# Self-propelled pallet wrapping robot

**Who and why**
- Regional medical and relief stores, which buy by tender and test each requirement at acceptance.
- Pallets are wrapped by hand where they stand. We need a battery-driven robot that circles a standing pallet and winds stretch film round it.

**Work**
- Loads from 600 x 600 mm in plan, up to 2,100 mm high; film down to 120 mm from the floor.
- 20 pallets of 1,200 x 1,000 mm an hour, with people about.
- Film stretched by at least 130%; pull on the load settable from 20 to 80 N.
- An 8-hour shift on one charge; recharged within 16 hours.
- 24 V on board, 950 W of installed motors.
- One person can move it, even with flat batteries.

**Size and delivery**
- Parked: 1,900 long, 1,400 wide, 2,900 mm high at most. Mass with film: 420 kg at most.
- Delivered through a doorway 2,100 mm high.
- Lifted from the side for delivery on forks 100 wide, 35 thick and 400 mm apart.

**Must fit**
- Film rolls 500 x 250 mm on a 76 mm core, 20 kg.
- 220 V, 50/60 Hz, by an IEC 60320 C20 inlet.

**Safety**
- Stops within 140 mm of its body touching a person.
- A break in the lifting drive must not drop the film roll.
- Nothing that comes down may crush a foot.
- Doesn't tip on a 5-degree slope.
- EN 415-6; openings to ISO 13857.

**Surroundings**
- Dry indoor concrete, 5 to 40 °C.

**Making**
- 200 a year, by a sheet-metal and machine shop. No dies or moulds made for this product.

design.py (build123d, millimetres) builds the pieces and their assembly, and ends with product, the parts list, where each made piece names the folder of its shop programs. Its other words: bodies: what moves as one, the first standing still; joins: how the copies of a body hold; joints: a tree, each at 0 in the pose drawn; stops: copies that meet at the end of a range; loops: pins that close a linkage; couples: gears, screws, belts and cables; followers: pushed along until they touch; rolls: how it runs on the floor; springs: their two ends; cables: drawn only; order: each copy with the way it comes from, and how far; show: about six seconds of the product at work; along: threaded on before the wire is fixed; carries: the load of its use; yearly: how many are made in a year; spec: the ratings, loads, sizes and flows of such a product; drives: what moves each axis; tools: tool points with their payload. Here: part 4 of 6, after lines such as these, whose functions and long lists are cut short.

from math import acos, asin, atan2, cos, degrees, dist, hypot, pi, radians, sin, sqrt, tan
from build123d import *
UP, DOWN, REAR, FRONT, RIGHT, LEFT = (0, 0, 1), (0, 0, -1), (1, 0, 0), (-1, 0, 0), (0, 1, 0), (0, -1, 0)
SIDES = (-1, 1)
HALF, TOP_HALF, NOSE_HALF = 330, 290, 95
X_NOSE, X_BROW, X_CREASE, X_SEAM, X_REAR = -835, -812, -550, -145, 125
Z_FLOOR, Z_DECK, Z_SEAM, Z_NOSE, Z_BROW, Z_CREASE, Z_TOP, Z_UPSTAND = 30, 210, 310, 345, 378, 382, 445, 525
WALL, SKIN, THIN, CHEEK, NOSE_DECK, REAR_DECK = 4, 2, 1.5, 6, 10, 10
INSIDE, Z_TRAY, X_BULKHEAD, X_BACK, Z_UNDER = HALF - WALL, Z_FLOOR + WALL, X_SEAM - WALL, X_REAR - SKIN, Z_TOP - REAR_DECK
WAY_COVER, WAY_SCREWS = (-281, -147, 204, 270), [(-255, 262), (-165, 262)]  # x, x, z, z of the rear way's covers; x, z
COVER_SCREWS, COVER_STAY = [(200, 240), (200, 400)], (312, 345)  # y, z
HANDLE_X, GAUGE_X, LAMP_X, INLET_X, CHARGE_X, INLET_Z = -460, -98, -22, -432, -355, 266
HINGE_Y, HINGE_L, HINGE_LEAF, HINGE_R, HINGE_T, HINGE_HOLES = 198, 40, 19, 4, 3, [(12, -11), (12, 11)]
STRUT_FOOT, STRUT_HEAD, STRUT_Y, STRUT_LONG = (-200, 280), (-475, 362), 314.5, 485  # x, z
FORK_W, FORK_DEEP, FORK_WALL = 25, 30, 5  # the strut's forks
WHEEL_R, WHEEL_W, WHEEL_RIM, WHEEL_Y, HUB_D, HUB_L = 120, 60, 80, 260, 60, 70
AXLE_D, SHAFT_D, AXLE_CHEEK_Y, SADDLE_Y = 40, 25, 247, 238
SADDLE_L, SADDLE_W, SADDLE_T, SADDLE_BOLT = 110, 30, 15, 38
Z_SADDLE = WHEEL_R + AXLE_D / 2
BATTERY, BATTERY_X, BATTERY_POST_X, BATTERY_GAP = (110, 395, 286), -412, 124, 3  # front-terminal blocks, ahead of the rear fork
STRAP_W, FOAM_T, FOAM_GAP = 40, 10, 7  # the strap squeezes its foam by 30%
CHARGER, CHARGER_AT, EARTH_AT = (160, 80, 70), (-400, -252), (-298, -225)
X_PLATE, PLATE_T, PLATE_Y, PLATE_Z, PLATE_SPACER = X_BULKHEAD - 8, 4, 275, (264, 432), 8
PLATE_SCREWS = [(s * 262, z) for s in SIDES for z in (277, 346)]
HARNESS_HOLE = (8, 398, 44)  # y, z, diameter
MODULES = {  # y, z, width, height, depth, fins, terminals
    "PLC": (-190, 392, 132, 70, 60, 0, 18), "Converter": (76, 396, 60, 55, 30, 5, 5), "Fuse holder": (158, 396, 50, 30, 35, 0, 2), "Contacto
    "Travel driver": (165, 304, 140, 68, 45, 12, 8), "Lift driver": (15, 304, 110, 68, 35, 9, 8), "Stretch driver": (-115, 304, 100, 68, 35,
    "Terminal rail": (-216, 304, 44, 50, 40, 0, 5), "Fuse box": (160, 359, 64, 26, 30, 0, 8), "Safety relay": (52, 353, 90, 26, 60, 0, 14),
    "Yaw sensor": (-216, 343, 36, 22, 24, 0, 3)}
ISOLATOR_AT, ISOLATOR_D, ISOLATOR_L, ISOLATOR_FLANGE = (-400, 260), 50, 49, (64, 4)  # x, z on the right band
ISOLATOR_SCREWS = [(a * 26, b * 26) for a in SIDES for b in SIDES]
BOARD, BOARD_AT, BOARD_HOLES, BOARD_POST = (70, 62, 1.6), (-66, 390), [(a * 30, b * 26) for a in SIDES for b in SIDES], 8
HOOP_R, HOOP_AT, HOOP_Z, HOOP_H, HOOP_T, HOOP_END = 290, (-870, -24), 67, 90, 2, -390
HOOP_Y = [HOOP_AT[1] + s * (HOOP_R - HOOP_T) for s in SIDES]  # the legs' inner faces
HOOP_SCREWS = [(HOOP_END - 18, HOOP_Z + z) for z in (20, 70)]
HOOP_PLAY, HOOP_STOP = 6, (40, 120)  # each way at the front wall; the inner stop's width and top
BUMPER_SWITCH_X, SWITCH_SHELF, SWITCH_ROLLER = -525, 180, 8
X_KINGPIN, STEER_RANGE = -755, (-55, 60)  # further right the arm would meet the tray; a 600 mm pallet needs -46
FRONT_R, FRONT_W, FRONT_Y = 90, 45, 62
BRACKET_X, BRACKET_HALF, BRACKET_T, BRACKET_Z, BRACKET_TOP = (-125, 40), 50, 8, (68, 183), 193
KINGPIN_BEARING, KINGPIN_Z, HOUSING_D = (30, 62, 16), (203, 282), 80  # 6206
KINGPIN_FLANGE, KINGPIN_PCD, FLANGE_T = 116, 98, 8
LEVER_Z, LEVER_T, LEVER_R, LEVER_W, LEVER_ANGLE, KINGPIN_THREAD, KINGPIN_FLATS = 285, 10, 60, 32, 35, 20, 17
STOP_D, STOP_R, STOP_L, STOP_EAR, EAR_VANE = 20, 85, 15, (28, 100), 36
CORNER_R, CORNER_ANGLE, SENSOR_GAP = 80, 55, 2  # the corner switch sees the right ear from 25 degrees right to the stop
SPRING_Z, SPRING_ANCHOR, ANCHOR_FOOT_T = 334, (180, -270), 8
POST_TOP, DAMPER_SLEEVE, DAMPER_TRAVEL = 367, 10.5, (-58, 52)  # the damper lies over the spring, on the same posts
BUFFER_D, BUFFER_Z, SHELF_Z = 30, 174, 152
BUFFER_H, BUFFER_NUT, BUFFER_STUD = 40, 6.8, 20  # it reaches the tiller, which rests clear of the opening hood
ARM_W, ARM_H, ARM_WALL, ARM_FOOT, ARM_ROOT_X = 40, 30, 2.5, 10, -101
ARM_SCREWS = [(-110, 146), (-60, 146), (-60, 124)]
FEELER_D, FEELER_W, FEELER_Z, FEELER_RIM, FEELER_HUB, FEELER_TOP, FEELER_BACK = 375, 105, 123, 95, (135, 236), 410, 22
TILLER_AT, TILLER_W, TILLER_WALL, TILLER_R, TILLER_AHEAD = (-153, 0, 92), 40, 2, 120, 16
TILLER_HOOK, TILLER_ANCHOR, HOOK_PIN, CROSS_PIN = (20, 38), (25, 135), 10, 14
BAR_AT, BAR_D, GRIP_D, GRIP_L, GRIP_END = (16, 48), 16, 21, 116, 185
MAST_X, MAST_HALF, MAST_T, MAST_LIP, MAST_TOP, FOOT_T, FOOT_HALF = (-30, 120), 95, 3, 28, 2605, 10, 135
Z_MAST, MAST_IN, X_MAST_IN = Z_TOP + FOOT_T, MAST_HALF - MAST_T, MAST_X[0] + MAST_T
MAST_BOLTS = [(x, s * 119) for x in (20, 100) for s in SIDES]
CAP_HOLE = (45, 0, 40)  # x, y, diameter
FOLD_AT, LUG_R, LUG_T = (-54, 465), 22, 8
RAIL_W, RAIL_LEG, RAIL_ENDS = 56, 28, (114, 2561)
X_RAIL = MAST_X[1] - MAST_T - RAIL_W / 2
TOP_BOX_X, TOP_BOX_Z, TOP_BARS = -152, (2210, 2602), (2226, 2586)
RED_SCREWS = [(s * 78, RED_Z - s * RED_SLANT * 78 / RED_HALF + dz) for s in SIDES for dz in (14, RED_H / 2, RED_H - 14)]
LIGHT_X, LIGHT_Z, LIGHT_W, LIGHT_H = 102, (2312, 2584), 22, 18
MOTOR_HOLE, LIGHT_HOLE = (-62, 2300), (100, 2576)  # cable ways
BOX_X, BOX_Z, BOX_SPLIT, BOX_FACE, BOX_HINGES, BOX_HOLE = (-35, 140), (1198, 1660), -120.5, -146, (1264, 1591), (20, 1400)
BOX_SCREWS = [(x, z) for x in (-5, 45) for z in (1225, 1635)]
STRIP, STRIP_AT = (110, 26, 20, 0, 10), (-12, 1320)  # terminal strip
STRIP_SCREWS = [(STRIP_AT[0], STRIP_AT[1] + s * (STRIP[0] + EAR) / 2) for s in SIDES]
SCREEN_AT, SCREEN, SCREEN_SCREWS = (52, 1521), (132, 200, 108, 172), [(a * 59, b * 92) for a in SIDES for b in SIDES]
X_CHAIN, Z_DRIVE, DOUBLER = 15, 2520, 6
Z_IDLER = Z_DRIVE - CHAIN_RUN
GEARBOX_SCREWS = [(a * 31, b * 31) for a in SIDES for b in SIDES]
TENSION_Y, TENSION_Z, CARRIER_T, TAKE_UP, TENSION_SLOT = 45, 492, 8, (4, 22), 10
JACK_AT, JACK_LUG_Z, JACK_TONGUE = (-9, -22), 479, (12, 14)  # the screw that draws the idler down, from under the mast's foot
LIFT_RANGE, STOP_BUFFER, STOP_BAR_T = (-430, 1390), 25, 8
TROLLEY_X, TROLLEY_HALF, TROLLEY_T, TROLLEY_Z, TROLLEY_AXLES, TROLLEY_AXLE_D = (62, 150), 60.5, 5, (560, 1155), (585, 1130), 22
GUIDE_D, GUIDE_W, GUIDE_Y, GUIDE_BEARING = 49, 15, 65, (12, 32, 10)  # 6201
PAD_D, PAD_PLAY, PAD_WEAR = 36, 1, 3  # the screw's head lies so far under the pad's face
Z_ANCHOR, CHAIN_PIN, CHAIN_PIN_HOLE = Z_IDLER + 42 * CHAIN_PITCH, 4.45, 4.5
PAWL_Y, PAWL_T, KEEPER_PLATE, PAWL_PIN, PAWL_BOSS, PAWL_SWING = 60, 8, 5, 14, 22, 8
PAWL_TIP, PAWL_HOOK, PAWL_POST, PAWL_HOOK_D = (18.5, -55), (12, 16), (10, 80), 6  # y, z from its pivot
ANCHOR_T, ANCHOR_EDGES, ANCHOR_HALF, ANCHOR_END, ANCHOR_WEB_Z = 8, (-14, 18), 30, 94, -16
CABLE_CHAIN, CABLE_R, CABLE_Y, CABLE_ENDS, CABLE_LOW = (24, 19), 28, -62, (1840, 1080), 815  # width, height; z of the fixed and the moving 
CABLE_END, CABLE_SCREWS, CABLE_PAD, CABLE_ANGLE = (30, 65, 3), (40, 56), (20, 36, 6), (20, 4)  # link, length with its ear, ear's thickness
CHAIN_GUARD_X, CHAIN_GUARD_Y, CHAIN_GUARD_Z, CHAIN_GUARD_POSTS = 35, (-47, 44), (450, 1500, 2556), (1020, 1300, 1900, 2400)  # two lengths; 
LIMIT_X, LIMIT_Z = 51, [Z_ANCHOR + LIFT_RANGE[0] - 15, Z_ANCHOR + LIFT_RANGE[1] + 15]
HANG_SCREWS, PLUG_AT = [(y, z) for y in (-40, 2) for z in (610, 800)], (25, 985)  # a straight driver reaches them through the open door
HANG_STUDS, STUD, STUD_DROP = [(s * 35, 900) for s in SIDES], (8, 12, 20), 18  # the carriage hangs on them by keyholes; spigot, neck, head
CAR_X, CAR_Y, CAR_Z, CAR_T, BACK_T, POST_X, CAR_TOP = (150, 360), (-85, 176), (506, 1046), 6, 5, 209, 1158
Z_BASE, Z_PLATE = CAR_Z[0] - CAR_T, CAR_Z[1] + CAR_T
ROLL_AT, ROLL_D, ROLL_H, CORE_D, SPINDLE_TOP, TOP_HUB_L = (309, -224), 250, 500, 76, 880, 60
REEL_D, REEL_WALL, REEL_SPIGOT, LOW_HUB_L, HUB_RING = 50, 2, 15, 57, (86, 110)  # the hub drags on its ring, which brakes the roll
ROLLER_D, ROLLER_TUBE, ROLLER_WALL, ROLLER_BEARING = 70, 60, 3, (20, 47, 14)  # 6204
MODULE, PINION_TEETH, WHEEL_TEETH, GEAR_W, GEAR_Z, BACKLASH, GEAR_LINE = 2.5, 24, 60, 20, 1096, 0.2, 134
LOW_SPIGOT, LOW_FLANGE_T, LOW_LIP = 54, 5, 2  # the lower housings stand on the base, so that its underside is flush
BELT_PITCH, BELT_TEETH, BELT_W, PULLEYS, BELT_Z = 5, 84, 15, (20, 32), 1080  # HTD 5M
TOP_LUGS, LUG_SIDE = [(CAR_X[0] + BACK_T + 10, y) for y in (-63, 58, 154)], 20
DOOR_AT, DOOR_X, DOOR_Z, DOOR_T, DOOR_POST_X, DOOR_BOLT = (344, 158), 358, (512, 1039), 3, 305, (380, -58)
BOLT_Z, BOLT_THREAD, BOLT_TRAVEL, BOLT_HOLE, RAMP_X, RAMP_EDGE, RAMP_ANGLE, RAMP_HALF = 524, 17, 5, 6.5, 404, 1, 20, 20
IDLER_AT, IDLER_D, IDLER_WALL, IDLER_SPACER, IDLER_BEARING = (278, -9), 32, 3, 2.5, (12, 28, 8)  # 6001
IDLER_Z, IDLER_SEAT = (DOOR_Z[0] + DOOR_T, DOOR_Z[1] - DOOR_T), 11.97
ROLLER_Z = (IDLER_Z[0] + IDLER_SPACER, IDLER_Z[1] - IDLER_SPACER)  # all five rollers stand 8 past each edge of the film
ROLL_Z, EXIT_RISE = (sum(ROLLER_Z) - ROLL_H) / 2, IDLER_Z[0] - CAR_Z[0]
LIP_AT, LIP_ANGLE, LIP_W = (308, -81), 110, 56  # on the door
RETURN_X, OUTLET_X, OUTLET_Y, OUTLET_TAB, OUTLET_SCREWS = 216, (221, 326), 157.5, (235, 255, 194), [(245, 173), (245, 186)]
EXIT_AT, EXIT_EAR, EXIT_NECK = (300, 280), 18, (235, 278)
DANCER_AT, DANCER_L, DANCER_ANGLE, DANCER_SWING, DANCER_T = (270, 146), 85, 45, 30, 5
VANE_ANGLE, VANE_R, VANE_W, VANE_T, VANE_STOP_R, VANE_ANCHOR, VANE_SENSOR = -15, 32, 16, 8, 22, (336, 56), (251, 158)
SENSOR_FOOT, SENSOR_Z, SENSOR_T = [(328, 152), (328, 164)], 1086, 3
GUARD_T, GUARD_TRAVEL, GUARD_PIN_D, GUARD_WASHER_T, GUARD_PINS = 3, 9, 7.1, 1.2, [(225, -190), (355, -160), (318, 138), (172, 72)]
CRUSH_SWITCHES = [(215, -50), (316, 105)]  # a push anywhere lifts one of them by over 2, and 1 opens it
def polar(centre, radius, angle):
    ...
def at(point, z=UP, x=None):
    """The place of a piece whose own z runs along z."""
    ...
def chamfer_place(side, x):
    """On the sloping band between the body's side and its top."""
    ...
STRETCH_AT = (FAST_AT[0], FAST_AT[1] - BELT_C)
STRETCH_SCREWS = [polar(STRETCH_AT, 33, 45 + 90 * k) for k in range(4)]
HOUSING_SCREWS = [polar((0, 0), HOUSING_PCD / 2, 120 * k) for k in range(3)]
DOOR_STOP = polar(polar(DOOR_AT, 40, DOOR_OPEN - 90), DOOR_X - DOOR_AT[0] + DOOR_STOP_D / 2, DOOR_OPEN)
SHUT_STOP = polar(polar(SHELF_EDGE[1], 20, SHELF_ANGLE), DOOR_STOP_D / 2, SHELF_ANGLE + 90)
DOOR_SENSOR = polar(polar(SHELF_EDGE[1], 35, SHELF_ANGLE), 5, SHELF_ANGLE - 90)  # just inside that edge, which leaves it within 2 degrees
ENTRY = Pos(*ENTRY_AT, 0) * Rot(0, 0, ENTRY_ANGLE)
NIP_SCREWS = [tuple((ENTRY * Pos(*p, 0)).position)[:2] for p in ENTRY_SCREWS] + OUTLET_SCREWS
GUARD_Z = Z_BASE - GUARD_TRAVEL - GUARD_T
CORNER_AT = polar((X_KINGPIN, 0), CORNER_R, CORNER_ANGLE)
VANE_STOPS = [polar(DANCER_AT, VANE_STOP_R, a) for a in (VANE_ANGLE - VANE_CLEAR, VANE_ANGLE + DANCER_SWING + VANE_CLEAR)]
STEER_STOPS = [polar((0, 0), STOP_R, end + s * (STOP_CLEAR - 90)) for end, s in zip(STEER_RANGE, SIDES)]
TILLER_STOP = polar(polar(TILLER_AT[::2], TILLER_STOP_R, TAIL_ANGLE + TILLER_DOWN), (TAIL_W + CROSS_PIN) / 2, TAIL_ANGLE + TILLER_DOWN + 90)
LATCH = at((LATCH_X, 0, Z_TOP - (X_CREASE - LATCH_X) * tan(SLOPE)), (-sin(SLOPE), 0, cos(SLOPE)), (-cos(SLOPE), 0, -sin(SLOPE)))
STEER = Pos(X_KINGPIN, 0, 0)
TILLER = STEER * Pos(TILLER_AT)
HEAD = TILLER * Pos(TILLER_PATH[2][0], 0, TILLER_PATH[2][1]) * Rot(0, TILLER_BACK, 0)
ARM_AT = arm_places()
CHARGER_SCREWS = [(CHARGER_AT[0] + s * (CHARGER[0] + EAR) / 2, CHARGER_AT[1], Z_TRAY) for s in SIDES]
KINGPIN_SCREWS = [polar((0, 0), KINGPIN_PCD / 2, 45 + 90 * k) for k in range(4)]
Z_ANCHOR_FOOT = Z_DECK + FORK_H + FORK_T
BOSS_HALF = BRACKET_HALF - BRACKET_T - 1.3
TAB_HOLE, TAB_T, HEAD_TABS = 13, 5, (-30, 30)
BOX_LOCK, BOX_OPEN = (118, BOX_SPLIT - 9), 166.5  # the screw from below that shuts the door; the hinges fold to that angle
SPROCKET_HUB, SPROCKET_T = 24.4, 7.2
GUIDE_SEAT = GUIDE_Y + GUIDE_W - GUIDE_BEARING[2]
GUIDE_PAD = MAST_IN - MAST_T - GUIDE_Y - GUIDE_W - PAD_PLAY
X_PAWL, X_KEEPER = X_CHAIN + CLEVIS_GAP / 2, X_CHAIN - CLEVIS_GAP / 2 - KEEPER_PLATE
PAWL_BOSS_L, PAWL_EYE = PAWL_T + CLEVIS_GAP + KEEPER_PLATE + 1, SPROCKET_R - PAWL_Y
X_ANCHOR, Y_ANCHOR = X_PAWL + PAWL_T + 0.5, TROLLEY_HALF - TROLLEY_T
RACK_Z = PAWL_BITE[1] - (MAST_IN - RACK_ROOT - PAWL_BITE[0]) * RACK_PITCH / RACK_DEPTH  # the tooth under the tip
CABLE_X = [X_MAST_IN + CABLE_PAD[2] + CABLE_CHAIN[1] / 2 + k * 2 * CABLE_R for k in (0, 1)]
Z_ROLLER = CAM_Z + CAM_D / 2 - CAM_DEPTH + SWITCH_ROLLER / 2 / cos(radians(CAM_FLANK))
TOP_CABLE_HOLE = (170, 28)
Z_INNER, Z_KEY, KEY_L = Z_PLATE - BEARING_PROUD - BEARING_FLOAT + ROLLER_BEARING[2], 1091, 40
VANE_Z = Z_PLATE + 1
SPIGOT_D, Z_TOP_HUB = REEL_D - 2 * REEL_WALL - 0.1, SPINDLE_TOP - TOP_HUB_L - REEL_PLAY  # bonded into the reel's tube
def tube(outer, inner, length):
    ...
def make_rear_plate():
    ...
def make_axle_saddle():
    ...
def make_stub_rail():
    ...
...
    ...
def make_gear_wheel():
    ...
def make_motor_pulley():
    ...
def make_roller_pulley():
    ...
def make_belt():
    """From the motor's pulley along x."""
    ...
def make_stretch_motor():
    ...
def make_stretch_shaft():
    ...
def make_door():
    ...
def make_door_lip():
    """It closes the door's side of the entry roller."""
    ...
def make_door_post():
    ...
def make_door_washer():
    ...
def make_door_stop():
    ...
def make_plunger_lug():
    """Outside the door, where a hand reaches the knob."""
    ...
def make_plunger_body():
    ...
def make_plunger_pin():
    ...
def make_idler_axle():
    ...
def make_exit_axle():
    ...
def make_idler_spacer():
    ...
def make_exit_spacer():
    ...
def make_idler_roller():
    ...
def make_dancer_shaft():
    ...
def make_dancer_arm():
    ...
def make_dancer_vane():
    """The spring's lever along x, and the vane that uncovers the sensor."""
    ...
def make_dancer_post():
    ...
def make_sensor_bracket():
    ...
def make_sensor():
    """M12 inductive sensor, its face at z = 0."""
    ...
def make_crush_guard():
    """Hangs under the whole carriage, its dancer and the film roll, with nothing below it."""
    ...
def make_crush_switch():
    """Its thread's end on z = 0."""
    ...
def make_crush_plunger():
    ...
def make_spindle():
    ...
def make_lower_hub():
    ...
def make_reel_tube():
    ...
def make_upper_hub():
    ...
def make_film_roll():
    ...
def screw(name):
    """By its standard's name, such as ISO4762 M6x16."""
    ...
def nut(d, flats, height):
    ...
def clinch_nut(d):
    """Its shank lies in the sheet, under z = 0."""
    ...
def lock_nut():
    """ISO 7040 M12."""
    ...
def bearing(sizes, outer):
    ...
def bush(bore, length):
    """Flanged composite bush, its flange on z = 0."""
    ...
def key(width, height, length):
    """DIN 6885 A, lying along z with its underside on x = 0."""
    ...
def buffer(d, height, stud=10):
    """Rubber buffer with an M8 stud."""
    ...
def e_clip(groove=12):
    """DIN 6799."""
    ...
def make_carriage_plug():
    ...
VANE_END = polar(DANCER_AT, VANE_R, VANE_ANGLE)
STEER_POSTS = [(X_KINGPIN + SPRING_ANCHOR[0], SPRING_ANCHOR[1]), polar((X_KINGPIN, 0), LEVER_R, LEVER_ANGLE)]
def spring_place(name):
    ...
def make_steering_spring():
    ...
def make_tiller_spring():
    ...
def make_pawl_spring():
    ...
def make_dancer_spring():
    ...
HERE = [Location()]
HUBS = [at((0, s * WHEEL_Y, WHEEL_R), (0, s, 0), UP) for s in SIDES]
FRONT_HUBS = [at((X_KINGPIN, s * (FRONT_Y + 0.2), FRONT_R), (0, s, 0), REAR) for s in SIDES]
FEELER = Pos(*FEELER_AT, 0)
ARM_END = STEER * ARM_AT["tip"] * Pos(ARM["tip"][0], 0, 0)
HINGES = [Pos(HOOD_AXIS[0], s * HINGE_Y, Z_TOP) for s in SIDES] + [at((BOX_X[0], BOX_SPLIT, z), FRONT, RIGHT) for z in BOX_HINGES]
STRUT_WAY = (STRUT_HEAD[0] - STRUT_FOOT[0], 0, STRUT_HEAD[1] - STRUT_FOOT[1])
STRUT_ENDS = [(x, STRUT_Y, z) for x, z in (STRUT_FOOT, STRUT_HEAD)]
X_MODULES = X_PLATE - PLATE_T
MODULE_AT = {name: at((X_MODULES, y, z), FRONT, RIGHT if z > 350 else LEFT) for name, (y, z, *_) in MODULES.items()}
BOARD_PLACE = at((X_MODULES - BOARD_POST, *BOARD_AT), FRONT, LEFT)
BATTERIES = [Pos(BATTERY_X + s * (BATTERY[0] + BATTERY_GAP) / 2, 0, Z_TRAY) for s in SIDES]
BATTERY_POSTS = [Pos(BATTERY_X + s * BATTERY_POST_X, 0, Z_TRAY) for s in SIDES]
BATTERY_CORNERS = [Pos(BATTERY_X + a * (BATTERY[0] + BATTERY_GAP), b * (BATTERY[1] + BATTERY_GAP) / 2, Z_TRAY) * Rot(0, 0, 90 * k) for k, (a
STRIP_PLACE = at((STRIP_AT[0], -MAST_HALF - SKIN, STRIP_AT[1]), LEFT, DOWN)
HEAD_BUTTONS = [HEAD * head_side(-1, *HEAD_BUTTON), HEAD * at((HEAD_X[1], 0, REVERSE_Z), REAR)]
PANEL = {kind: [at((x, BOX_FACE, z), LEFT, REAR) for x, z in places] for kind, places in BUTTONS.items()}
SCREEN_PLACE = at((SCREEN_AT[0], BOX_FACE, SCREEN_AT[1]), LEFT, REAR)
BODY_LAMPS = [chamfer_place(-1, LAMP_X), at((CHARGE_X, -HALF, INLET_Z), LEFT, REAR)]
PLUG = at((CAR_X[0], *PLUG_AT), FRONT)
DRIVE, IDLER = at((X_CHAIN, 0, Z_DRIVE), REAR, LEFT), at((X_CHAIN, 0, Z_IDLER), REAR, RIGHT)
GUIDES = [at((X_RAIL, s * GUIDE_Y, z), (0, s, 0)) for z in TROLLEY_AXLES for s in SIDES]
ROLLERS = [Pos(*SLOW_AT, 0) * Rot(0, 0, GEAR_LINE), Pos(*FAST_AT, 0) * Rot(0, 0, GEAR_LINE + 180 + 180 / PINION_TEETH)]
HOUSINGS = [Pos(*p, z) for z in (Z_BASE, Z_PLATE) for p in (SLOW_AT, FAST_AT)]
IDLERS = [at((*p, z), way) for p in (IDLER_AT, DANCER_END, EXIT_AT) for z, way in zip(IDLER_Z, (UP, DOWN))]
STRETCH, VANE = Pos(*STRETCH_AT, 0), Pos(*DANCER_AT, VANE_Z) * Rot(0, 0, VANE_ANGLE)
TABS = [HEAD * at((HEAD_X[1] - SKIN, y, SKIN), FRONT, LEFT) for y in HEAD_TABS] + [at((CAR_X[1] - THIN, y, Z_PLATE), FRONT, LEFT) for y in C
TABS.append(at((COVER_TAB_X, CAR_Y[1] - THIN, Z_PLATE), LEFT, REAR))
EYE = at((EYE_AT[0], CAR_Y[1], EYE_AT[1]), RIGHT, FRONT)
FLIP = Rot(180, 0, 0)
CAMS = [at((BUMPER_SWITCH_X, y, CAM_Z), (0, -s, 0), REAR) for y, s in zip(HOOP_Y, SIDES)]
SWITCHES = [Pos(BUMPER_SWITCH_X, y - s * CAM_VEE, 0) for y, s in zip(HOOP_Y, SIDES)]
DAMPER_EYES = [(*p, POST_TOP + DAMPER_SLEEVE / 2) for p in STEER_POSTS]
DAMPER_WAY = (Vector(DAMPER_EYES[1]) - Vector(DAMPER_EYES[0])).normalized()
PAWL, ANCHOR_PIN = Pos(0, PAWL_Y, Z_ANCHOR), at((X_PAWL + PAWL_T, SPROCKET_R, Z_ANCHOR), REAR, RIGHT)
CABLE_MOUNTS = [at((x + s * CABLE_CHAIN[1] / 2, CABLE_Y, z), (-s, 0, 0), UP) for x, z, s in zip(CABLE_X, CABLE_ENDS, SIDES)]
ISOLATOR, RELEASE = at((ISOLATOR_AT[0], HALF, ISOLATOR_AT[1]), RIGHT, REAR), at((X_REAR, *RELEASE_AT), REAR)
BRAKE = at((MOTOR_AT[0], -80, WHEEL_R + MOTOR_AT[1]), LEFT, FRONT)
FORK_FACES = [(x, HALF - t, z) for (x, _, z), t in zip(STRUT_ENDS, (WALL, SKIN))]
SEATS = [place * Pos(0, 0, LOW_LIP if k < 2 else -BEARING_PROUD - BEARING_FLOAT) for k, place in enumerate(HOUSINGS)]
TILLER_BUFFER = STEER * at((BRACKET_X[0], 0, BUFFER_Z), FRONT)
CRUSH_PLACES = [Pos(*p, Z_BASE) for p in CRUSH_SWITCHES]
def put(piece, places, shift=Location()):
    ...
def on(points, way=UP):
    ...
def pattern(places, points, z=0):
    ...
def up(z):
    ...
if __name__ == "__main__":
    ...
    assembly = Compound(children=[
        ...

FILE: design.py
        *put(make_rear_plate(), [Pos(X_BACK, 0, 0) * Rot(0, 0, 180), Pos(X_BACK - WALL, 0, 0)]),  # Rear plate
        *put(make_axle_saddle(), [Pos(0, s * SADDLE_Y, Z_SADDLE) for s in SIDES]),  # Axle saddle
        *put(make_stub_rail(), [Pos(X_RAIL, s * MAST_IN, RAIL_ENDS[0]) * Rot(0, 0, 90 - 90 * s) for s in SIDES]),  # Stub rail
        *put(make_stop_bar(), [Pos(X_RAIL, 0, z) for z in (RAIL_ENDS[0] - STOP_BAR_T, RAIL_ENDS[1])]),  # Stop bar
        *put(make_deck_lug(), [Pos(FOLD_AT[0], s * (MAST_HALF + 1.5 * LUG_T + 0.5), FOLD_AT[1]) for s in SIDES]),  # Deck lug
        STEER * make_kingpin_housing(),  # Kingpin housing-1
        *put(screw("ISO4762 M8x16"), pattern([STEER], KINGPIN_SCREWS, Z_DECK + FLANGE_T)),  # Flange screw
        *put(make_steering_stop(), pattern([STEER], STEER_STOPS, Z_DECK - NOSE_DECK - STOP_L)),  # Steering stop
        Pos(*CORNER_AT, BRACKET_TOP + SENSOR_GAP) * make_sensor(),  # Corner switch-1
        STEER * Pos(*SPRING_ANCHOR, Z_ANCHOR_FOOT) * make_anchor_foot(),  # Anchor foot-1
        STEER * Pos(*SPRING_ANCHOR, Z_ANCHOR_FOOT + ANCHOR_FOOT_T) * make_anchor_post(),  # Anchor post-1
        *put(make_battery_post(), BATTERY_POSTS),  # Battery post
        *put(make_hoop_bracket(), [Pos(0, y - s * CHEEK / 2, 0) for y, s in zip(HOOP_Y, SIDES)]),  # Hoop bracket
        *put(make_hoop_stop(), [Pos(X_CREASE + WALL, y - s * (HOOP_PLAY + HOOP_STOP[0] / 2), 0) for y, s in zip(HOOP_Y, SIDES)]),  # Hoop stop
        *put(make_switch_bracket(), SWITCHES, up(SWITCH_SHELF)),  # Switch bracket
        *put(make_latch_keeper(), HERE),  # Latch keeper
        *put(make_battery_corner(), BATTERY_CORNERS),  # Battery corner
        *put(make_strut_fork(), [Pos(STRUT_FOOT[0], INSIDE, STRUT_FOOT[1]), Pos(STRUT_HEAD[0], HALF - SKIN, STRUT_HEAD[1]) * Rot(0, 180, 0)]),  # Strut fork
        *put(nut(8, 14, 6.5), on(FORK_FACES, LEFT), up(FORK_W)),  # Fork nut
        up(WHEEL_R) * make_transaxle(),  # Transaxle-1
        BRAKE * make_parking_brake(),  # Parking brake-1

        *put(make_half_shaft(), HUBS),  # Half shaft
        *put(screw("ISO4762 M10x55"), on([(a * SADDLE_BOLT, s * SADDLE_Y, Z_SADDLE - AXLE_D) for s in SIDES for a in SIDES], DOWN)),  # Axle screw
        *put(key(8, 7, 50), HUBS, Pos(SHAFT_D / 2 - 4, 0, HUB_L / 2)),  # Wheel key
        *put(make_rear_wheel(), HUBS),  # Rear wheel
        *put(make_rear_tyre(), HUBS),  # Rear tyre
        *put(make_hub_cap(), HUBS, up(HUB_L)),  # Hub cap
        *put(screw("ISO10642 M8x25"), HUBS, up(HUB_L + CHEEK)),  # Hub screw
        *put(bearing(KINGPIN_BEARING, True), pattern([STEER], [(0, 0)], KINGPIN_Z[0]) + [STEER * up(KINGPIN_Z[1]) * FLIP]),  # Kingpin outer ring
        *put(bearing(KINGPIN_BEARING, False), pattern([STEER], [(0, 0)], KINGPIN_Z[0]) + [STEER * up(KINGPIN_Z[1]) * FLIP]),  # Kingpin inner ring
        STEER * up(KINGPIN_Z[0] + KINGPIN_BEARING[2]) * make_kingpin_spacer(),  # Kingpin spacer-1
        STEER * Rot(0, 0, LEVER_ANGLE) * make_kingpin(),  # Kingpin-1
        STEER * up(KINGPIN_Z[1]) * tube(37, 21, 3),  # Kingpin washer-1
        STEER * up(LEVER_Z) * Rot(0, 0, LEVER_ANGLE) * make_steering_lever(),  # Steering lever-1
        STEER * Pos(*polar((0, 0), LEVER_R, LEVER_ANGLE), LEVER_Z + LEVER_T) * make_lever_post(),  # Lever post-1
        STEER * up(LEVER_Z + LEVER_T) * nut(KINGPIN_THREAD, 30, 10),  # Kingpin nut-1
        spring_place("steering") * make_steering_spring(),  # Steering spring-1
        at(DAMPER_EYES[0], UP, DAMPER_WAY) * make_damper_tube(),  # Damper tube-1
        at(DAMPER_EYES[1], UP, -DAMPER_WAY) * make_damper_rod(),  # Damper rod-1
        *put(tube(10, 8.2, DAMPER_SLEEVE), pattern(HERE, STEER_POSTS, POST_TOP)),  # Damper sleeve
        *put(screw("ISO7380 M8x25"), pattern(HERE, STEER_POSTS, POST_TOP + DAMPER_SLEEVE)),  # Damper screw
        STEER * Pos(0, BRACKET_T / 2 - BRACKET_HALF, 0) * make_left_cheek(),  # Left cheek-1
        STEER * Pos(0, BRACKET_HALF - BRACKET_T / 2, 0) * make_right_cheek(),  # Right cheek-1
        STEER * up(BRACKET_Z[1]) * make_steering_top(),  # Steering top-1
        STEER * Pos(BRACKET_X[0], 0, 0) * make_steering_front(),  # Steering front-1
        STEER * Pos(BRACKET_X[0], 0, SHELF_Z) * make_buffer_shelf(),  # Buffer shelf-1
        *put(make_cross_pin(), [STEER * at((x, -BRACKET_HALF, z), RIGHT) for x, z in (TILLER_STOP, TILLER_ANCHOR)]),  # Cross pin
        STEER * at((0, 0, FRONT_R), RIGHT) * make_front_axle(),  # Front axle-1
        TILLER_BUFFER * up(BUFFER_NUT) * buffer(BUFFER_D, BUFFER_H, BUFFER_STUD),  # Tiller buffer-1
        TILLER_BUFFER * nut(8, 13, BUFFER_NUT),  # Buffer nut-1
        *put(make_front_wheel(), FRONT_HUBS),  # Front wheel
        *put(make_front_tyre(), FRONT_HUBS),  # Front tyre
        *put(make_axle_washer(), WASHERS := [*pattern(FRONT_HUBS, [(0, 0)], FRONT_W + 0.2), FEELER * up(FEELER_HUB[0]) * FLIP, Pos(*ROLL_AT, SPINDLE_TOP)]),  # Axle washer
        *put(screw("ISO7380 M8x16"), WASHERS, up(WALL)),  # Washer screw
        STEER * Pos(0, BRACKET_HALF + ARM_FOOT / 2, 0) * make_arm_foot(),  # Arm foot-1
        STEER * ARM_AT["root"] * make_arm_root(),  # Arm root-1
        STEER * ARM_AT["link"] * make_arm_link(),  # Arm link-1
        STEER * ARM_AT["run"] * make_arm_run(),  # Arm run-1
        STEER * ARM_AT["riser"] * make_arm_riser(),  # Arm riser-1
        STEER * ARM_AT["tip"] * make_arm_tip(),  # Arm tip-1
        ARM_END * make_arm_end(),  # Arm end-1
        *put(screw("ISO10642 M8x20"), on([(X_KINGPIN + x, BRACKET_HALF + ARM_FOOT, z) for x, z in ARM_SCREWS], RIGHT)),  # Arm screw
        FEELER * up(FEELER_HUB[0]) * make_feeler_pin(),  # Feeler pin-1
        ARM_END * at((BRACKET_T, 0, 0), REAR) * screw("ISO4026 M8x20"),  # Height screw-1
        FEELER * up(FEELER_HUB[1] + 0.3) * make_feeler_collar(),  # Feeler collar-1
        FEELER * at((26, 0, FEELER_HUB[1] + 7.3), REAR) * screw("ISO4026 M6x16"),  # Collar screw-1
        FEELER * up(FEELER_Z) * make_feeler_wheel(),  # Feeler wheel-1
        FEELER * up(FEELER_Z) * make_feeler_tyre(),  # Feeler tyre-1
        TILLER * make_tiller_tube(),  # Tiller tube-1
        *put(make_tiller_plate(), [TILLER * Pos(0, s * (TILLER_W + CHEEK) / 2, 0) for s in SIDES]),  # Tiller plate
        TILLER * at((0, -BOSS_HALF, 0), RIGHT) * make_tiller_boss(),  # Tiller boss-1
        TILLER * at((TILLER_HOOK[0], -TILLER_W / 2 - CHEEK, TILLER_HOOK[1]), RIGHT) * make_tiller_hook(),  # Tiller hook-1
        *put(bush(16, 12), [TILLER * at((0, s * BOSS_HALF, 0), (0, s, 0)) for s in SIDES]),  # Tiller bush
        TILLER * at((0, -BRACKET_HALF, 0), LEFT) * make_tiller_pin(),  # Tiller pin-1
        TILLER * at((0, BRACKET_HALF + 0.3, 0), RIGHT, UP) * e_clip(),  # Tiller clip-1
        spring_place("tiller") * make_tiller_spring(),  # Tiller spring-1
        HEAD * make_tiller_head(),  # Tiller head-1
        HEAD * make_tiller_cap(),  # Tiller cap-1
        HEAD * at((BAR_AT[0], 3 - GRIP_END, BAR_AT[1]), RIGHT) * make_grip_bar(),  # Grip bar-1
        *put(make_grip(), [HEAD * at((BAR_AT[0], s * (GRIP_END - GRIP_L), BAR_AT[1]), (0, s, 0)) for s in SIDES]),  # Grip
        *put(make_button(), HEAD_BUTTONS),  # Drive button
        *put(make_cover_tab(), TABS),  # Cover tab
        *put(screw("ISO7380 M5x8"), [tab * Pos(0, TAB_HOLE, -t) * FLIP for tab, t in zip(TABS, (SKIN, SKIN, THIN, THIN, THIN))]),  # Tab screw
        Pos(*HOOP_AT, HOOP_Z) * make_hoop(),  # Hoop-1
        *put(make_nut_plate(), [Pos(0, y + s * (HOOP_T + CHEEK / 2), 0) for y, s in zip(HOOP_Y, SIDES)]),  # Nut plate
        *put(screw("ISO4762 M6x16"), [at((x, y - s * CHEEK, z), (0, -s, 0)) for y, s in zip(HOOP_Y, SIDES) for x, z in HOOP_SCREWS]),  # Hoop screw
        *put(make_bumper_cam(), CAMS),  # Bumper cam
        *put(screw("ISO7380 M6x12"), CAMS, up(-HOOP_T) * FLIP),  # Cam screw
        *put(make_bumper_switch(), SWITCHES, up(Z_ROLLER)),  # Bumper switch
        *put(nut(12, 17, 4), [p * up(SWITCH_SHELF + z) for z in (WALL, -4) for p in SWITCHES]),  # Switch nut
        *put(make_mast(), HERE),  # Mast
        *put(make_mast_rail(), [Pos(X_RAIL, s * MAST_IN, Z_TOP + 0.3) * Rot(0, 0, 90 - 90 * s) for s in SIDES]),  # Mast rail
        Pos(X_PAWL + PAWL_T / 2, MAST_IN, RACK_Z) * make_catch_rack(),  # Catch rack-1
        CABLE_MOUNTS[0] * up(-CABLE_PAD[2]) * make_cable_pad(),  # Cable pad-1
        up(Z_TOP) * make_mast_foot(),  # Mast foot-1
        up(MAST_TOP - MAST_T) * make_mast_cap(),  # Mast cap-1
        Pos(*CAP_HOLE[:2], MAST_TOP) * make_cap_plug(),  # Cap plug-1
        *put(make_mast_lug(), [Pos(FOLD_AT[0], s * (MAST_HALF + LUG_T / 2), FOLD_AT[1]) for s in SIDES]),  # Mast lug
        Pos(MAST_X[0] - DOUBLER, 0, Z_DRIVE) * make_motor_plate(),  # Motor plate-1
        *put(make_cover_bar(), [Pos(MAST_X[0], 0, z) for z in TOP_BARS]),  # Cover bar
        *put(screw("ISO4017 M10x20"), on([(x, y, Z_MAST) for x, y in MAST_BOLTS])),  # Mast bolt
        *put(screw("ISO4017 M12x35"), [at((FOLD_AT[0], s * (MAST_HALF + 2 * LUG_T + 0.5), FOLD_AT[1]), (0, s, 0)) for s in SIDES]),  # Fold bolt
        *put(lock_nut(), [at((FOLD_AT[0], s * MAST_HALF, FOLD_AT[1]), (0, -s, 0)) for s in SIDES]),  # Fold nut
        *put(buffer(30, STOP_BUFFER), [Pos(X_RAIL, 0, RAIL_ENDS[0]), Pos(X_RAIL, 0, RAIL_ENDS[1]) * FLIP]),  # Lift buffer
        Pos(MAST_X[0] - DOUBLER, 0, Z_DRIVE) * make_lift_gearmotor(),  # Lift gearmotor-1
        DRIVE * make_lift_shaft(),  # Lift shaft-1
        *put(screw("ISO4762 M8x20"), on([(X_MAST_IN, y, Z_DRIVE + z) for y, z in GEARBOX_SCREWS], REAR)),  # Gearbox screw
        DRIVE * Pos(5.5, 0, -11) * key(6, 6, 22),  # Sprocket key-1
        DRIVE * make_drive_sprocket(),  # Drive sprocket-1
        DRIVE * up(SPROCKET_T / 2) * tube(28, 6.4, 2),  # Sprocket washer-1
        DRIVE * up(SPROCKET_T / 2 + 2) * screw("ISO4762 M6x16"),  # Sprocket screw-1
        Pos(X_MAST_IN, 0, 0) * make_idler_carrier(),  # Idler carrier-1
        at((X_MAST_IN + CARRIER_T, 0, Z_IDLER), REAR) * make_idler_post(),  # Idler post-1
        Pos(*JACK_AT, JACK_LUG_Z) * make_jack_lug(),  # Jack lug-1
        at((*JACK_AT, Z_TOP), DOWN) * screw("ISO4762 M8x45"),  # Jack screw-1
        *put(make_tension_nut(), [at((X_MAST_IN + CARRIER_T, s * TENSION_Y, TENSION_Z), REAR, UP) for s in SIDES]),  # Tension nut
        *put(screw("ISO7380 M8x16"), on([(MAST_X[0], s * TENSION_Y, TENSION_Z) for s in SIDES], FRONT)),  # Tension screw
        IDLER * make_idler_sprocket(),  # Idler sprocket-1
        IDLER * make_idler_race(),  # Idler race-1
        IDLER * up(6) * screw("ISO4762 M12x35"),  # Idler screw-1
        at((X_CHAIN, 0, Z_IDLER), FRONT, UP) * make_chain(),  # Chain-1
        *put(make_guard_post(), on([(X_MAST_IN, 0, z) for z in CHAIN_GUARD_POSTS], REAR)),  # Guard post
        *put(make_chain_guard(), HERE),  # Chain guard
        *put(make_upper_guard(), HERE),  # Upper guard
        *put(screw("ISO7380 M6x10"), on([(CHAIN_GUARD_X + THIN, 0, z) for z in CHAIN_GUARD_POSTS], REAR)),  # Chain guard screw
        *put(make_limit_switch(), [at((LIMIT_X, MAST_IN, z), LEFT, REAR) for z in LIMIT_Z]),  # Limit switch
        *put(screw("ISO7380 M4x10"), on([(LIMIT_X, MAST_HALF, z + s * 9) for z in LIMIT_Z for s in SIDES], RIGHT)),  # Limit screw
        *put(make_trolley(), HERE),  # Trolley
        *put(make_trolley_axle(), on([(X_RAIL, 0, z) for z in TROLLEY_AXLES], RIGHT)),  # Trolley axle
        *put(make_stop_pad(), [at((X_RAIL, 0, z + s * TROLLEY_AXLE_D / 2), (0, 0, s), REAR) for z, s in zip(TROLLEY_AXLES, SIDES)]),  # Stop pad
        *put(nut(8, 14, 6.5), on([(TROLLEY_X[1] - TROLLEY_T, y, z) for y, z in HANG_SCREWS], FRONT)),  # Hanging nut
        *put(make_hanging_stud(), on([(TROLLEY_X[1], y, z) for y, z in HANG_STUDS], REAR)),  # Hanging stud
        PAWL * Pos(X_ANCHOR, 0, 0) * make_chain_anchor(),  # Chain anchor-1
        Pos(0, Y_ANCHOR - ANCHOR_T / 2, Z_ANCHOR) * make_anchor_arm(),  # Anchor arm-1
        up(Z_ANCHOR + ANCHOR_WEB_Z) * make_anchor_web(),  # Anchor web-1
        PAWL * at((X_ANCHOR, 0, 0), FRONT) * make_pawl_pin(),  # Pawl pin-1
        PAWL * at((X_ANCHOR, *PAWL_POST), FRONT) * make_pawl_post(),  # Pawl post-1
        PAWL * Pos(X_PAWL, 0, 0) * make_pawl(),  # Pawl-1
        PAWL * at((X_PAWL + PAWL_T, 0, 0), FRONT) * make_pawl_boss(),  # Pawl boss-1
        PAWL * at((X_KEEPER, *PAWL_HOOK), REAR) * make_pawl_hook(),  # Pawl hook-1
        PAWL * at((X_ANCHOR - PAWL_BOSS_L - 0.8, 0, 0), FRONT, UP) * e_clip(),  # Pawl clip-1
        spring_place("pawl") * make_pawl_spring(),  # Pawl spring-1
        PAWL * Pos(X_KEEPER, 0, 0) * make_chain_keeper(),  # Chain keeper-1
        ANCHOR_PIN * make_anchor_pin(),  # Anchor pin-1
        ANCHOR_PIN * up(0.25 - PAWL_BOSS_L) * e_clip(3.2),  # Anchor clip-1
        at((CABLE_X[1] + CABLE_CHAIN[1] / 2, CABLE_ANGLE[1] - Y_ANCHOR, CABLE_ENDS[1]), UP, LEFT) * make_cable_angle(),  # Cable angle-1
        *put(make_cable_chain_end(), CABLE_MOUNTS),  # Cable chain end
        *put(screw("ISO7380 M4x8"), pattern(CABLE_MOUNTS, [(x, 0) for x in CABLE_SCREWS], CABLE_END[2])),  # Cable end screw
        *put(make_guide_wheel(), GUIDES),  # Guide wheel
        *put(bearing(GUIDE_BEARING, True), GUIDES, up(GUIDE_SEAT - GUIDE_Y)),  # Guide outer ring
        *put(bearing(GUIDE_BEARING, False), GUIDES, up(GUIDE_SEAT - GUIDE_Y)),  # Guide inner ring
        *put(make_guide_pad(), GUIDES, up(GUIDE_W)),  # Guide pad
        *put(screw("ISO10642 M5x12"), GUIDES, up(GUIDE_W + GUIDE_PAD - PAD_WEAR)),  # Pad screw
        *put(make_top_box(), HERE),  # Top box
        *put(screw("ISO7380 M5x10"), [at((MAST_X[0] - 22, s * MAST_HALF, z), (0, s, 0)) for s in SIDES for z in TOP_BARS]),  # Top box screw
        Pos(MAST_X[0] - THIN, 0, 0) * make_red_panel(),  # Red panel-1
        *put(screw("ISO7380 M4x8"), on([(MAST_X[0] - THIN, y, z) for y, z in RED_SCREWS], FRONT)),  # Panel screw
        *put(clinch_nut(4), on([(X_MAST_IN, y, z) for y, z in RED_SCREWS], REAR) + on([(x, -MAST_IN, z) for x, z in STRIP_SCREWS], RIGHT)),  # Mast nut
        *put(clinch_nut(5), on([(x, -MAST_IN, z) for x, z in BOX_SCREWS], RIGHT)),  # Box nut
        Pos(LIGHT_X, -MAST_HALF, LIGHT_Z[0]) * make_light_bar(),  # Light bar-1
        at((LIGHT_X, -MAST_HALF - LIGHT_H / 2, LIGHT_Z[0]), DOWN) * make_light_end(),  # Light end-1
        *put(make_control_box(), HERE),  # Control box
        up(BOX_Z[0] + SKIN) * make_box_catch(),  # Box catch-1
        *put(screw("ISO7380 M5x8"), on([(x, -MAST_HALF - SKIN, z) for x, z in BOX_SCREWS], LEFT)),  # Box screw
        STRIP_PLACE * module(*STRIP),  # Terminal strip-1
        *put(screw("ISO4762 M4x10"), on([(x, -MAST_HALF - SKIN - 2, z) for x, z in STRIP_SCREWS], LEFT)),  # Strip screw
        *put(make_control_door(), HERE),  # Control door
        at((*BOX_LOCK, BOX_Z[0]), DOWN) * screw("ISO7380 M5x8"),  # Door lock screw-1
        SCREEN_PLACE * make_touch_screen(),  # Touch screen-1
        *put(screw("ISO4762 M3x6"), pattern([SCREEN_PLACE], SCREEN_SCREWS, -SKIN), FLIP),  # Screen screw
        *put(make_button(), PANEL["green"]),  # Green button
        *put(make_button(), PANEL["yellow"]),  # Yellow button
        *put(make_key_switch(), PANEL["key"]),  # Key switch
        *put(make_stop_button(), PANEL["stop"]),  # Stop button
        *put(make_lamp(), PANEL["lamp"] + BODY_LAMPS[:1]),  # White lamp
        *put(make_charge_lamp(), BODY_LAMPS[1:]),  # Charge lamp
        *put(nut(22, 27, 5), [p * up(-t) * FLIP for p, t in [*[(p, SKIN) for p in HEAD_BUTTONS + sum(PANEL.values(), [])], *zip(BODY_LAMPS, (SKIN, WALL)), (PLUG, BACK_T), (RELEASE, SKIN)]]),  # Panel nut
        *put(make_fixed_leaf(), HINGES),  # Fixed leaf
        *put(make_moving_leaf(), HINGES),  # Moving leaf
        *put(screw("ISO7380 M4x10"), pattern(HINGES[:2], HINGE_HOLES, HINGE_T)),  # Deck hinge screw
        *put(screw("ISO7380 M4x8"), LEAF_HOLES := pattern(HINGES, [(-u, v) for u, v in HINGE_HOLES]) + pattern(HINGES[2:], HINGE_HOLES), up(HINGE_T)),  # Hinge screw
        *put(clinch_nut(4), LEAF_HOLES, up(-SKIN) * FLIP),  # Hinge nut
        up(Z_BASE) * make_carriage_base(),  # Carriage base-1
        *put(make_carriage_back(), HERE),  # Carriage back
        *put(make_top_lug(), pattern(HERE, TOP_LUGS, CAR_Z[1])),  # Top lug
        up(CAR_Z[1]) * make_top_plate(),  # Top plate-1
        *put(screw("ISO4762 M6x12"), pattern(HERE, TOP_LUGS, Z_PLATE)),  # Lug screw
        *put(screw("ISO4762 M8x20"), on([(CAR_X[0] + BACK_T, y, z) for y, z in HANG_SCREWS], REAR)),  # Hanging screw
        PLUG * make_carriage_plug(),  # Carriage plug-1
        *put(make_lower_housing(), HOUSINGS[:2]),  # Lower housing
        *put(make_bearing_housing(), HOUSINGS[2:]),  # Bearing housing
        *put(bearing(ROLLER_BEARING, True), SEATS),  # Roller outer ring
        *put(bearing(ROLLER_BEARING, False), SEATS),  # Roller inner ring
        *put(screw("ISO7380 M6x10"), pattern(HOUSINGS[:2], HOUSING_SCREWS, CAR_T + LOW_FLANGE_T)),  # Lower housing screw
        *put(screw("ISO4762 M6x12"), pattern(HOUSINGS[2:], HOUSING_SCREWS, CAR_T)),  # Housing screw
        *put(make_roller_tube(), ROLLERS, up(ROLLER_Z[0])),  # Roller tube
        *put(make_roller_sleeve(), ROLLERS, up(ROLLER_Z[0])),  # Roller sleeve
        *put(make_lower_journal(), ROLLERS, up(ROLLER_Z[0]) * FLIP),  # Lower journal
        *put(make_upper_journal(), ROLLERS, up(ROLLER_Z[1])),  # Upper journal
        *put(key(6, 6, KEY_L), ROLLERS, Pos(ROLLER_BEARING[0] / 2 - 3.5, 0, Z_KEY)),  # Roller key
        ROLLERS[0] * up(GEAR_Z) * make_gear_wheel(),  # Gear wheel-1
        ROLLERS[1] * up(GEAR_Z) * make_pinion(),  # Pinion-1
        ROLLERS[1] * up(BELT_Z) * make_roller_pulley(),  # Roller pulley-1
        *put(tube(30, 8.4, 2.5), ROLLERS, up(GEAR_Z + GEAR_W)),  # Gear washer
        *put(screw("ISO4762 M8x16"), ROLLERS, up(GEAR_Z + GEAR_W + 2.5)),  # Gear screw
        STRETCH * up(CAR_Z[1]) * make_stretch_motor(),  # Stretch motor-1
        STRETCH * up(CAR_Z[1]) * make_stretch_shaft(),  # Stretch shaft-1
        *put(screw("ISO4762 M6x16"), pattern(HERE, STRETCH_SCREWS, Z_PLATE)),  # Motor screw
        STRETCH * Pos(4, 0, Z_INNER + 12) * key(5, 5, 20),  # Pulley key-1
        STRETCH * up(BELT_Z) * make_motor_pulley(),  # Motor pulley-1
        STRETCH * up(BELT_Z + 10) * tube(20, 5.3, 1.5),  # Pulley washer-1
        STRETCH * up(BELT_Z + 11.5) * screw("ISO4762 M5x12"),  # Pulley screw-1
        at((*STRETCH_AT, BELT_Z), UP, RIGHT) * make_belt(),  # Belt-1
        *put(make_door(), HERE),  # Threading door
        Pos(*LIP_AT, 0) * Rot(0, 0, LIP_ANGLE) * make_door_lip(),  # Door lip-1
        ENTRY * make_entry_guard(),  # Entry guard-1
        *put(make_outlet_guard(), HERE),  # Outlet guard
        *put(screw("ISO7380 M5x6"), [at((*p, z), way) * up(THIN) for z, way in zip(CAR_Z, (UP, DOWN)) for p in NIP_SCREWS[:2]]),  # Entry screw
        *put(screw("ISO7380 M5x8"), [at((*p, z), way) * up(GUARD_T) for z, way in zip(CAR_Z, (UP, DOWN)) for p in OUTLET_SCREWS]),  # Outlet screw
        Pos(*DOOR_AT, CAR_Z[0]) * make_door_post(),  # Door post-1
        *put(make_door_washer(), [Pos(*DOOR_AT, z) for z in (CAR_Z[0], DOOR_Z[1])]),  # Door washer
        at((*DOOR_AT, Z_BASE), DOWN) * screw("ISO10642 M8x20"),  # Lower post screw-1
        at((*DOOR_AT, Z_PLATE)) * screw("ISO4762 M8x20"),  # Post screw-1
        *put(make_door_stop(), pattern(HERE, (DOOR_STOP, SHUT_STOP), CAR_Z[0])),  # Door stop
        Pos(*DOOR_BOLT, BOLT_Z) * make_plunger_lug(),  # Plunger lug-1
        Pos(*DOOR_BOLT, BOLT_Z) * make_plunger_body(),  # Plunger body-1
        Pos(*DOOR_BOLT, BOLT_Z) * make_plunger_pin(),  # Plunger pin-1

        *put(make_idler_axle(), IDLERS[:4:2]),  # Idler axle
        IDLERS[4] * up(-EXIT_RISE) * make_exit_axle(),  # Exit axle-1
        *put(make_idler_roller(), IDLERS[::2], up((IDLER_Z[1] - IDLER_Z[0]) / 2)),  # Idler roller
        *put(make_idler_spacer(), IDLERS[:4:2]),  # Idler spacer
        IDLERS[4] * up(-EXIT_RISE) * make_exit_spacer(),  # Exit spacer-1
        *put(bearing(IDLER_BEARING, True), IDLERS, up(IDLER_SPACER)),  # Idler outer ring
        *put(bearing(IDLER_BEARING, False), IDLERS, up(IDLER_SPACER)),  # Idler inner ring
        *put(screw("ISO7380 M6x12"), [p * up(-t) * FLIP for p, t in zip(IDLERS, (DOOR_T, DOOR_T, DANCER_T, DANCER_T))] + [Pos(*EXIT_AT, Z_PLATE)]),  # Idler axle screw
        at((*EXIT_AT, Z_BASE), DOWN) * screw("ISO10642 M6x16"),  # Exit axle screw-1
        Pos(*DANCER_AT, 0) * Rot(0, 0, VANE_ANGLE) * make_dancer_shaft(),  # Dancer shaft-1
        *put(make_dancer_arm(), [Pos(*DANCER_AT, z) * Rot(0, 0, DANCER_ANGLE) for z in (IDLER_Z[0] - DANCER_T, IDLER_Z[1])]),  # Dancer arm
        *put(bush(12, 7), [at((*DANCER_AT, z), way) for z, way in zip(CAR_Z, (UP, DOWN))]),  # Dancer bush
        VANE * make_dancer_vane(),  # Dancer vane-1
        VANE * at((0, 12, VANE_T / 2), RIGHT) * screw("ISO4026 M4x25"),  # Vane screw-1
        *put(make_dancer_post(), [Pos(*VANE_ANCHOR, Z_PLATE), Pos(*VANE_END, VANE_Z + VANE_T)]),  # Dancer post
        *put(screw("ISO4762 M6x6"), pattern(HERE, VANE_STOPS, Z_PLATE)),  # Dancer stop
        spring_place("dancer") * make_dancer_spring(),  # Dancer spring-1
        *put(make_sensor_bracket(), HERE),  # Sensor bracket
        *put(screw("ISO4762 M4x8"), pattern(HERE, SENSOR_FOOT, Z_PLATE + SENSOR_T)),  # Bracket screw
        Pos(*VANE_SENSOR, VANE_Z + VANE_T + SENSOR_GAP) * make_sensor(),  # Dancer sensor-1
        Pos(*DOOR_SENSOR, DOOR_Z[1] + SENSOR_GAP) * make_sensor(),  # Guard switch-1
        *put(make_crush_switch(), CRUSH_PLACES),  # Crush switch
        *put(make_crush_plunger(), CRUSH_PLACES),  # Crush plunger
        *put(nut(12, 17, 4), [Pos(*VANE_SENSOR, SENSOR_Z + SENSOR_T), Pos(*DOOR_SENSOR, Z_PLATE), *pattern(HERE, CRUSH_SWITCHES, CAR_Z[0]), Pos(*CORNER_AT, Z_DECK)]),  # Sensor nut
        up(GUARD_Z) * make_crush_guard(),  # Crush guard-1
        *put(tube(GUARD_PIN_D, 5, CAR_Z[0] - GUARD_Z), pattern(HERE, GUARD_PINS, GUARD_Z)),  # Guard pin
        *put(tube(15, 5.3, GUARD_WASHER_T), pattern(HERE, GUARD_PINS, CAR_Z[0])),  # Guard washer
        *put(screw("ISO7380 M5x8"), pattern(HERE, GUARD_PINS, CAR_Z[0] + GUARD_WASHER_T)),  # Guard screw
        *put(make_carriage_cover(), HERE),  # Carriage cover
        EYE * make_photo_eye(),  # Photo eye-1
        *put(screw("ISO4762 M3x16"), pattern([EYE], [(0, s * 12) for s in SIDES], 12)),  # Eye screw
        *put(clinch_nut(3), pattern([EYE], [(0, s * 12) for s in SIDES], -THIN), FLIP),  # Eye nut
        Pos(*ROLL_AT, CAR_Z[0]) * make_spindle(),  # Spindle-1
        at((*ROLL_AT, Z_BASE), DOWN) * screw("ISO10642 M8x25"),  # Spindle screw-1
        Pos(*ROLL_AT, CAR_Z[0]) * make_lower_hub(),  # Lower hub-1
        Pos(*ROLL_AT, CAR_Z[0] + LOW_HUB_L) * make_reel_tube(),  # Reel tube-1
        Pos(*ROLL_AT, Z_TOP_HUB) * make_upper_hub(),  # Upper hub-1
        Pos(*ROLL_AT, ROLL_Z) * make_film_roll(),  # Film roll-1
        Pos(*CHARGER_AT, Z_TRAY) * make_charger(),  # Charger-1
        *put(screw("ISO4762 M4x6"), on(CHARGER_SCREWS), up(2)),  # Charger screw
        Pos(*EARTH_AT, Z_TRAY) * tube(8, 4.3, 1),  # Earth washer-1
        Pos(*EARTH_AT, Z_TRAY + 1) * make_earth_lug(),  # Earth lug-1
        Pos(*EARTH_AT, Z_TRAY + 2) * screw("ISO4762 M4x6"),  # Earth screw-1
        at((INLET_X, -HALF, INLET_Z), LEFT, REAR) * make_mains_inlet(),  # Mains inlet-1
        Pos(X_MODULES, 0, 0) * make_electrical_plate(),  # Electrical plate-1
        *put(tube(12, 6.4, PLATE_SPACER), on([(X_PLATE, y, z) for y, z in PLATE_SCREWS], REAR)),  # Plate spacer
        *put(screw("ISO4762 M6x20"), on([(X_MODULES, y, z) for y, z in PLATE_SCREWS], FRONT)),  # Plate screw
        *put(clinch_nut(6), on([(X_SEAM, y, z) for y, z in PLATE_SCREWS], REAR)),  # Plate nut
        MODULE_AT["PLC"] * module(*MODULES["PLC"][2:]),  # PLC-1
        MODULE_AT["Converter"] * module(*MODULES["Converter"][2:]),  # Converter-1
        MODULE_AT["Fuse holder"] * module(*MODULES["Fuse holder"][2:]),  # Fuse holder-1
        MODULE_AT["Contactor"] * module(*MODULES["Contactor"][2:]),  # Contactor-1
        MODULE_AT["Travel driver"] * module(*MODULES["Travel driver"][2:]),  # Travel driver-1
        MODULE_AT["Lift driver"] * module(*MODULES["Lift driver"][2:]),  # Lift driver-1
        MODULE_AT["Stretch driver"] * module(*MODULES["Stretch driver"][2:]),  # Stretch driver-1
        MODULE_AT["Terminal rail"] * module(*MODULES["Terminal rail"][2:]),  # Terminal rail-1
        MODULE_AT["Fuse box"] * module(*MODULES["Fuse box"][2:]),  # Fuse box-1
        MODULE_AT["Safety relay"] * module(*MODULES["Safety relay"][2:]),  # Safety relay-1
        MODULE_AT["Yaw sensor"] * module(*MODULES["Yaw sensor"][2:]),  # Yaw sensor-1
        *put(screw("ISO4762 M4x6"), on([(X_MODULES - 2, y, z) for name in MODULES for y, z in module_screws(name)], FRONT)),  # Module screw
        BOARD_PLACE * make_relay_board(),  # Relay board-1
        *put(tube(6, 3.2, BOARD_POST), pattern([BOARD_PLACE], BOARD_HOLES, -BOARD_POST)),  # Board spacer
        *put(screw("ISO4762 M3x16"), pattern([BOARD_PLACE], BOARD_HOLES, BOARD[2])),  # Board screw
        at((X_MODULES, *HARNESS_HOLE[:2]), FRONT) * grommet(HARNESS_HOLE[2], PLATE_T + PLATE_SPACER + WALL),  # Harness grommet-1
        *put(grommet(30, MAST_T + SKIN), [at((MAST_X[0], *MOTOR_HOLE), FRONT), at((BOX_HOLE[0], -MAST_HALF - SKIN, BOX_HOLE[1]), LEFT)]),  # Mast grommet
        *put(grommet(16, CAR_T), [HEAD * up(SKIN), Pos(*TOP_CABLE_HOLE, Z_PLATE)]),  # Lead grommet
        *put(make_battery(), BATTERIES),  # Battery
        ISOLATOR * make_isolator(),  # Isolator-1
        *put(screw("ISO7380 M4x10"), pattern([ISOLATOR], ISOLATOR_SCREWS, ISOLATOR_FLANGE[1])),  # Isolator screw
        Pos(BATTERY_X, 0, Z_TRAY + BATTERY[2] + FOAM_GAP) * make_battery_strap(),  # Battery strap-1
        Pos(BATTERY_X, 0, Z_TRAY + BATTERY[2] + FOAM_GAP) * make_battery_foam(),  # Battery foam-1
        *put(screw("ISO4762 M8x16"), BATTERY_POSTS, up(BATTERY[2] + FOAM_GAP + WALL)),  # Strap screw
        *put(make_left_cover(), HERE),  # Left cover
        *put(make_right_cover(), HERE),  # Right cover
        *put(make_way_cover(), [Pos(0, s * (HALF + SKIN / 2), 0) for s in SIDES]),  # Way cover
        *put(screw("ISO7380 M4x8"), [at((x, s * (HALF + SKIN), z), (0, s, 0)) for s in SIDES for x, z in WAY_SCREWS]),  # Way screw
        chamfer_place(-1, GAUGE_X) * make_battery_gauge(),  # Battery gauge-1
        RELEASE * make_release_knob(),  # Release knob-1
        *put(screw("ISO7380 M6x10"), on([(X_REAR, s * y, z) for s in SIDES for y, z in COVER_SCREWS], REAR)),  # Cover screw
        *put(clinch_nut(6), on([(X_BACK - WALL, s * y, z) for s in SIDES for y, z in COVER_SCREWS], FRONT)),  # Cover nut
        *put(nut(5, 9, 4), on([(X_SEAM + SKIN, s * COVER_STAY[0], COVER_STAY[1]) for s in SIDES], REAR)),  # Stay nut
        *put(screw("ISO4762 M5x12"), on([(X_BULKHEAD, s * COVER_STAY[0], COVER_STAY[1]) for s in SIDES], FRONT)),  # Stay screw
        *put(make_hood(), HERE),  # Hood
        *put(make_handle(), [chamfer_place(s, HANDLE_X) for s in SIDES]),  # Handle
        LATCH * make_latch_barrel(),  # Latch barrel-1
        LATCH * make_latch_stud(),  # Latch stud-1
        LATCH * up(-SKIN) * FLIP * nut(16, 20, 4),  # Latch nut-1
        at(STRUT_ENDS[0], RIGHT, STRUT_WAY) * make_strut_tube(),  # Strut tube-1
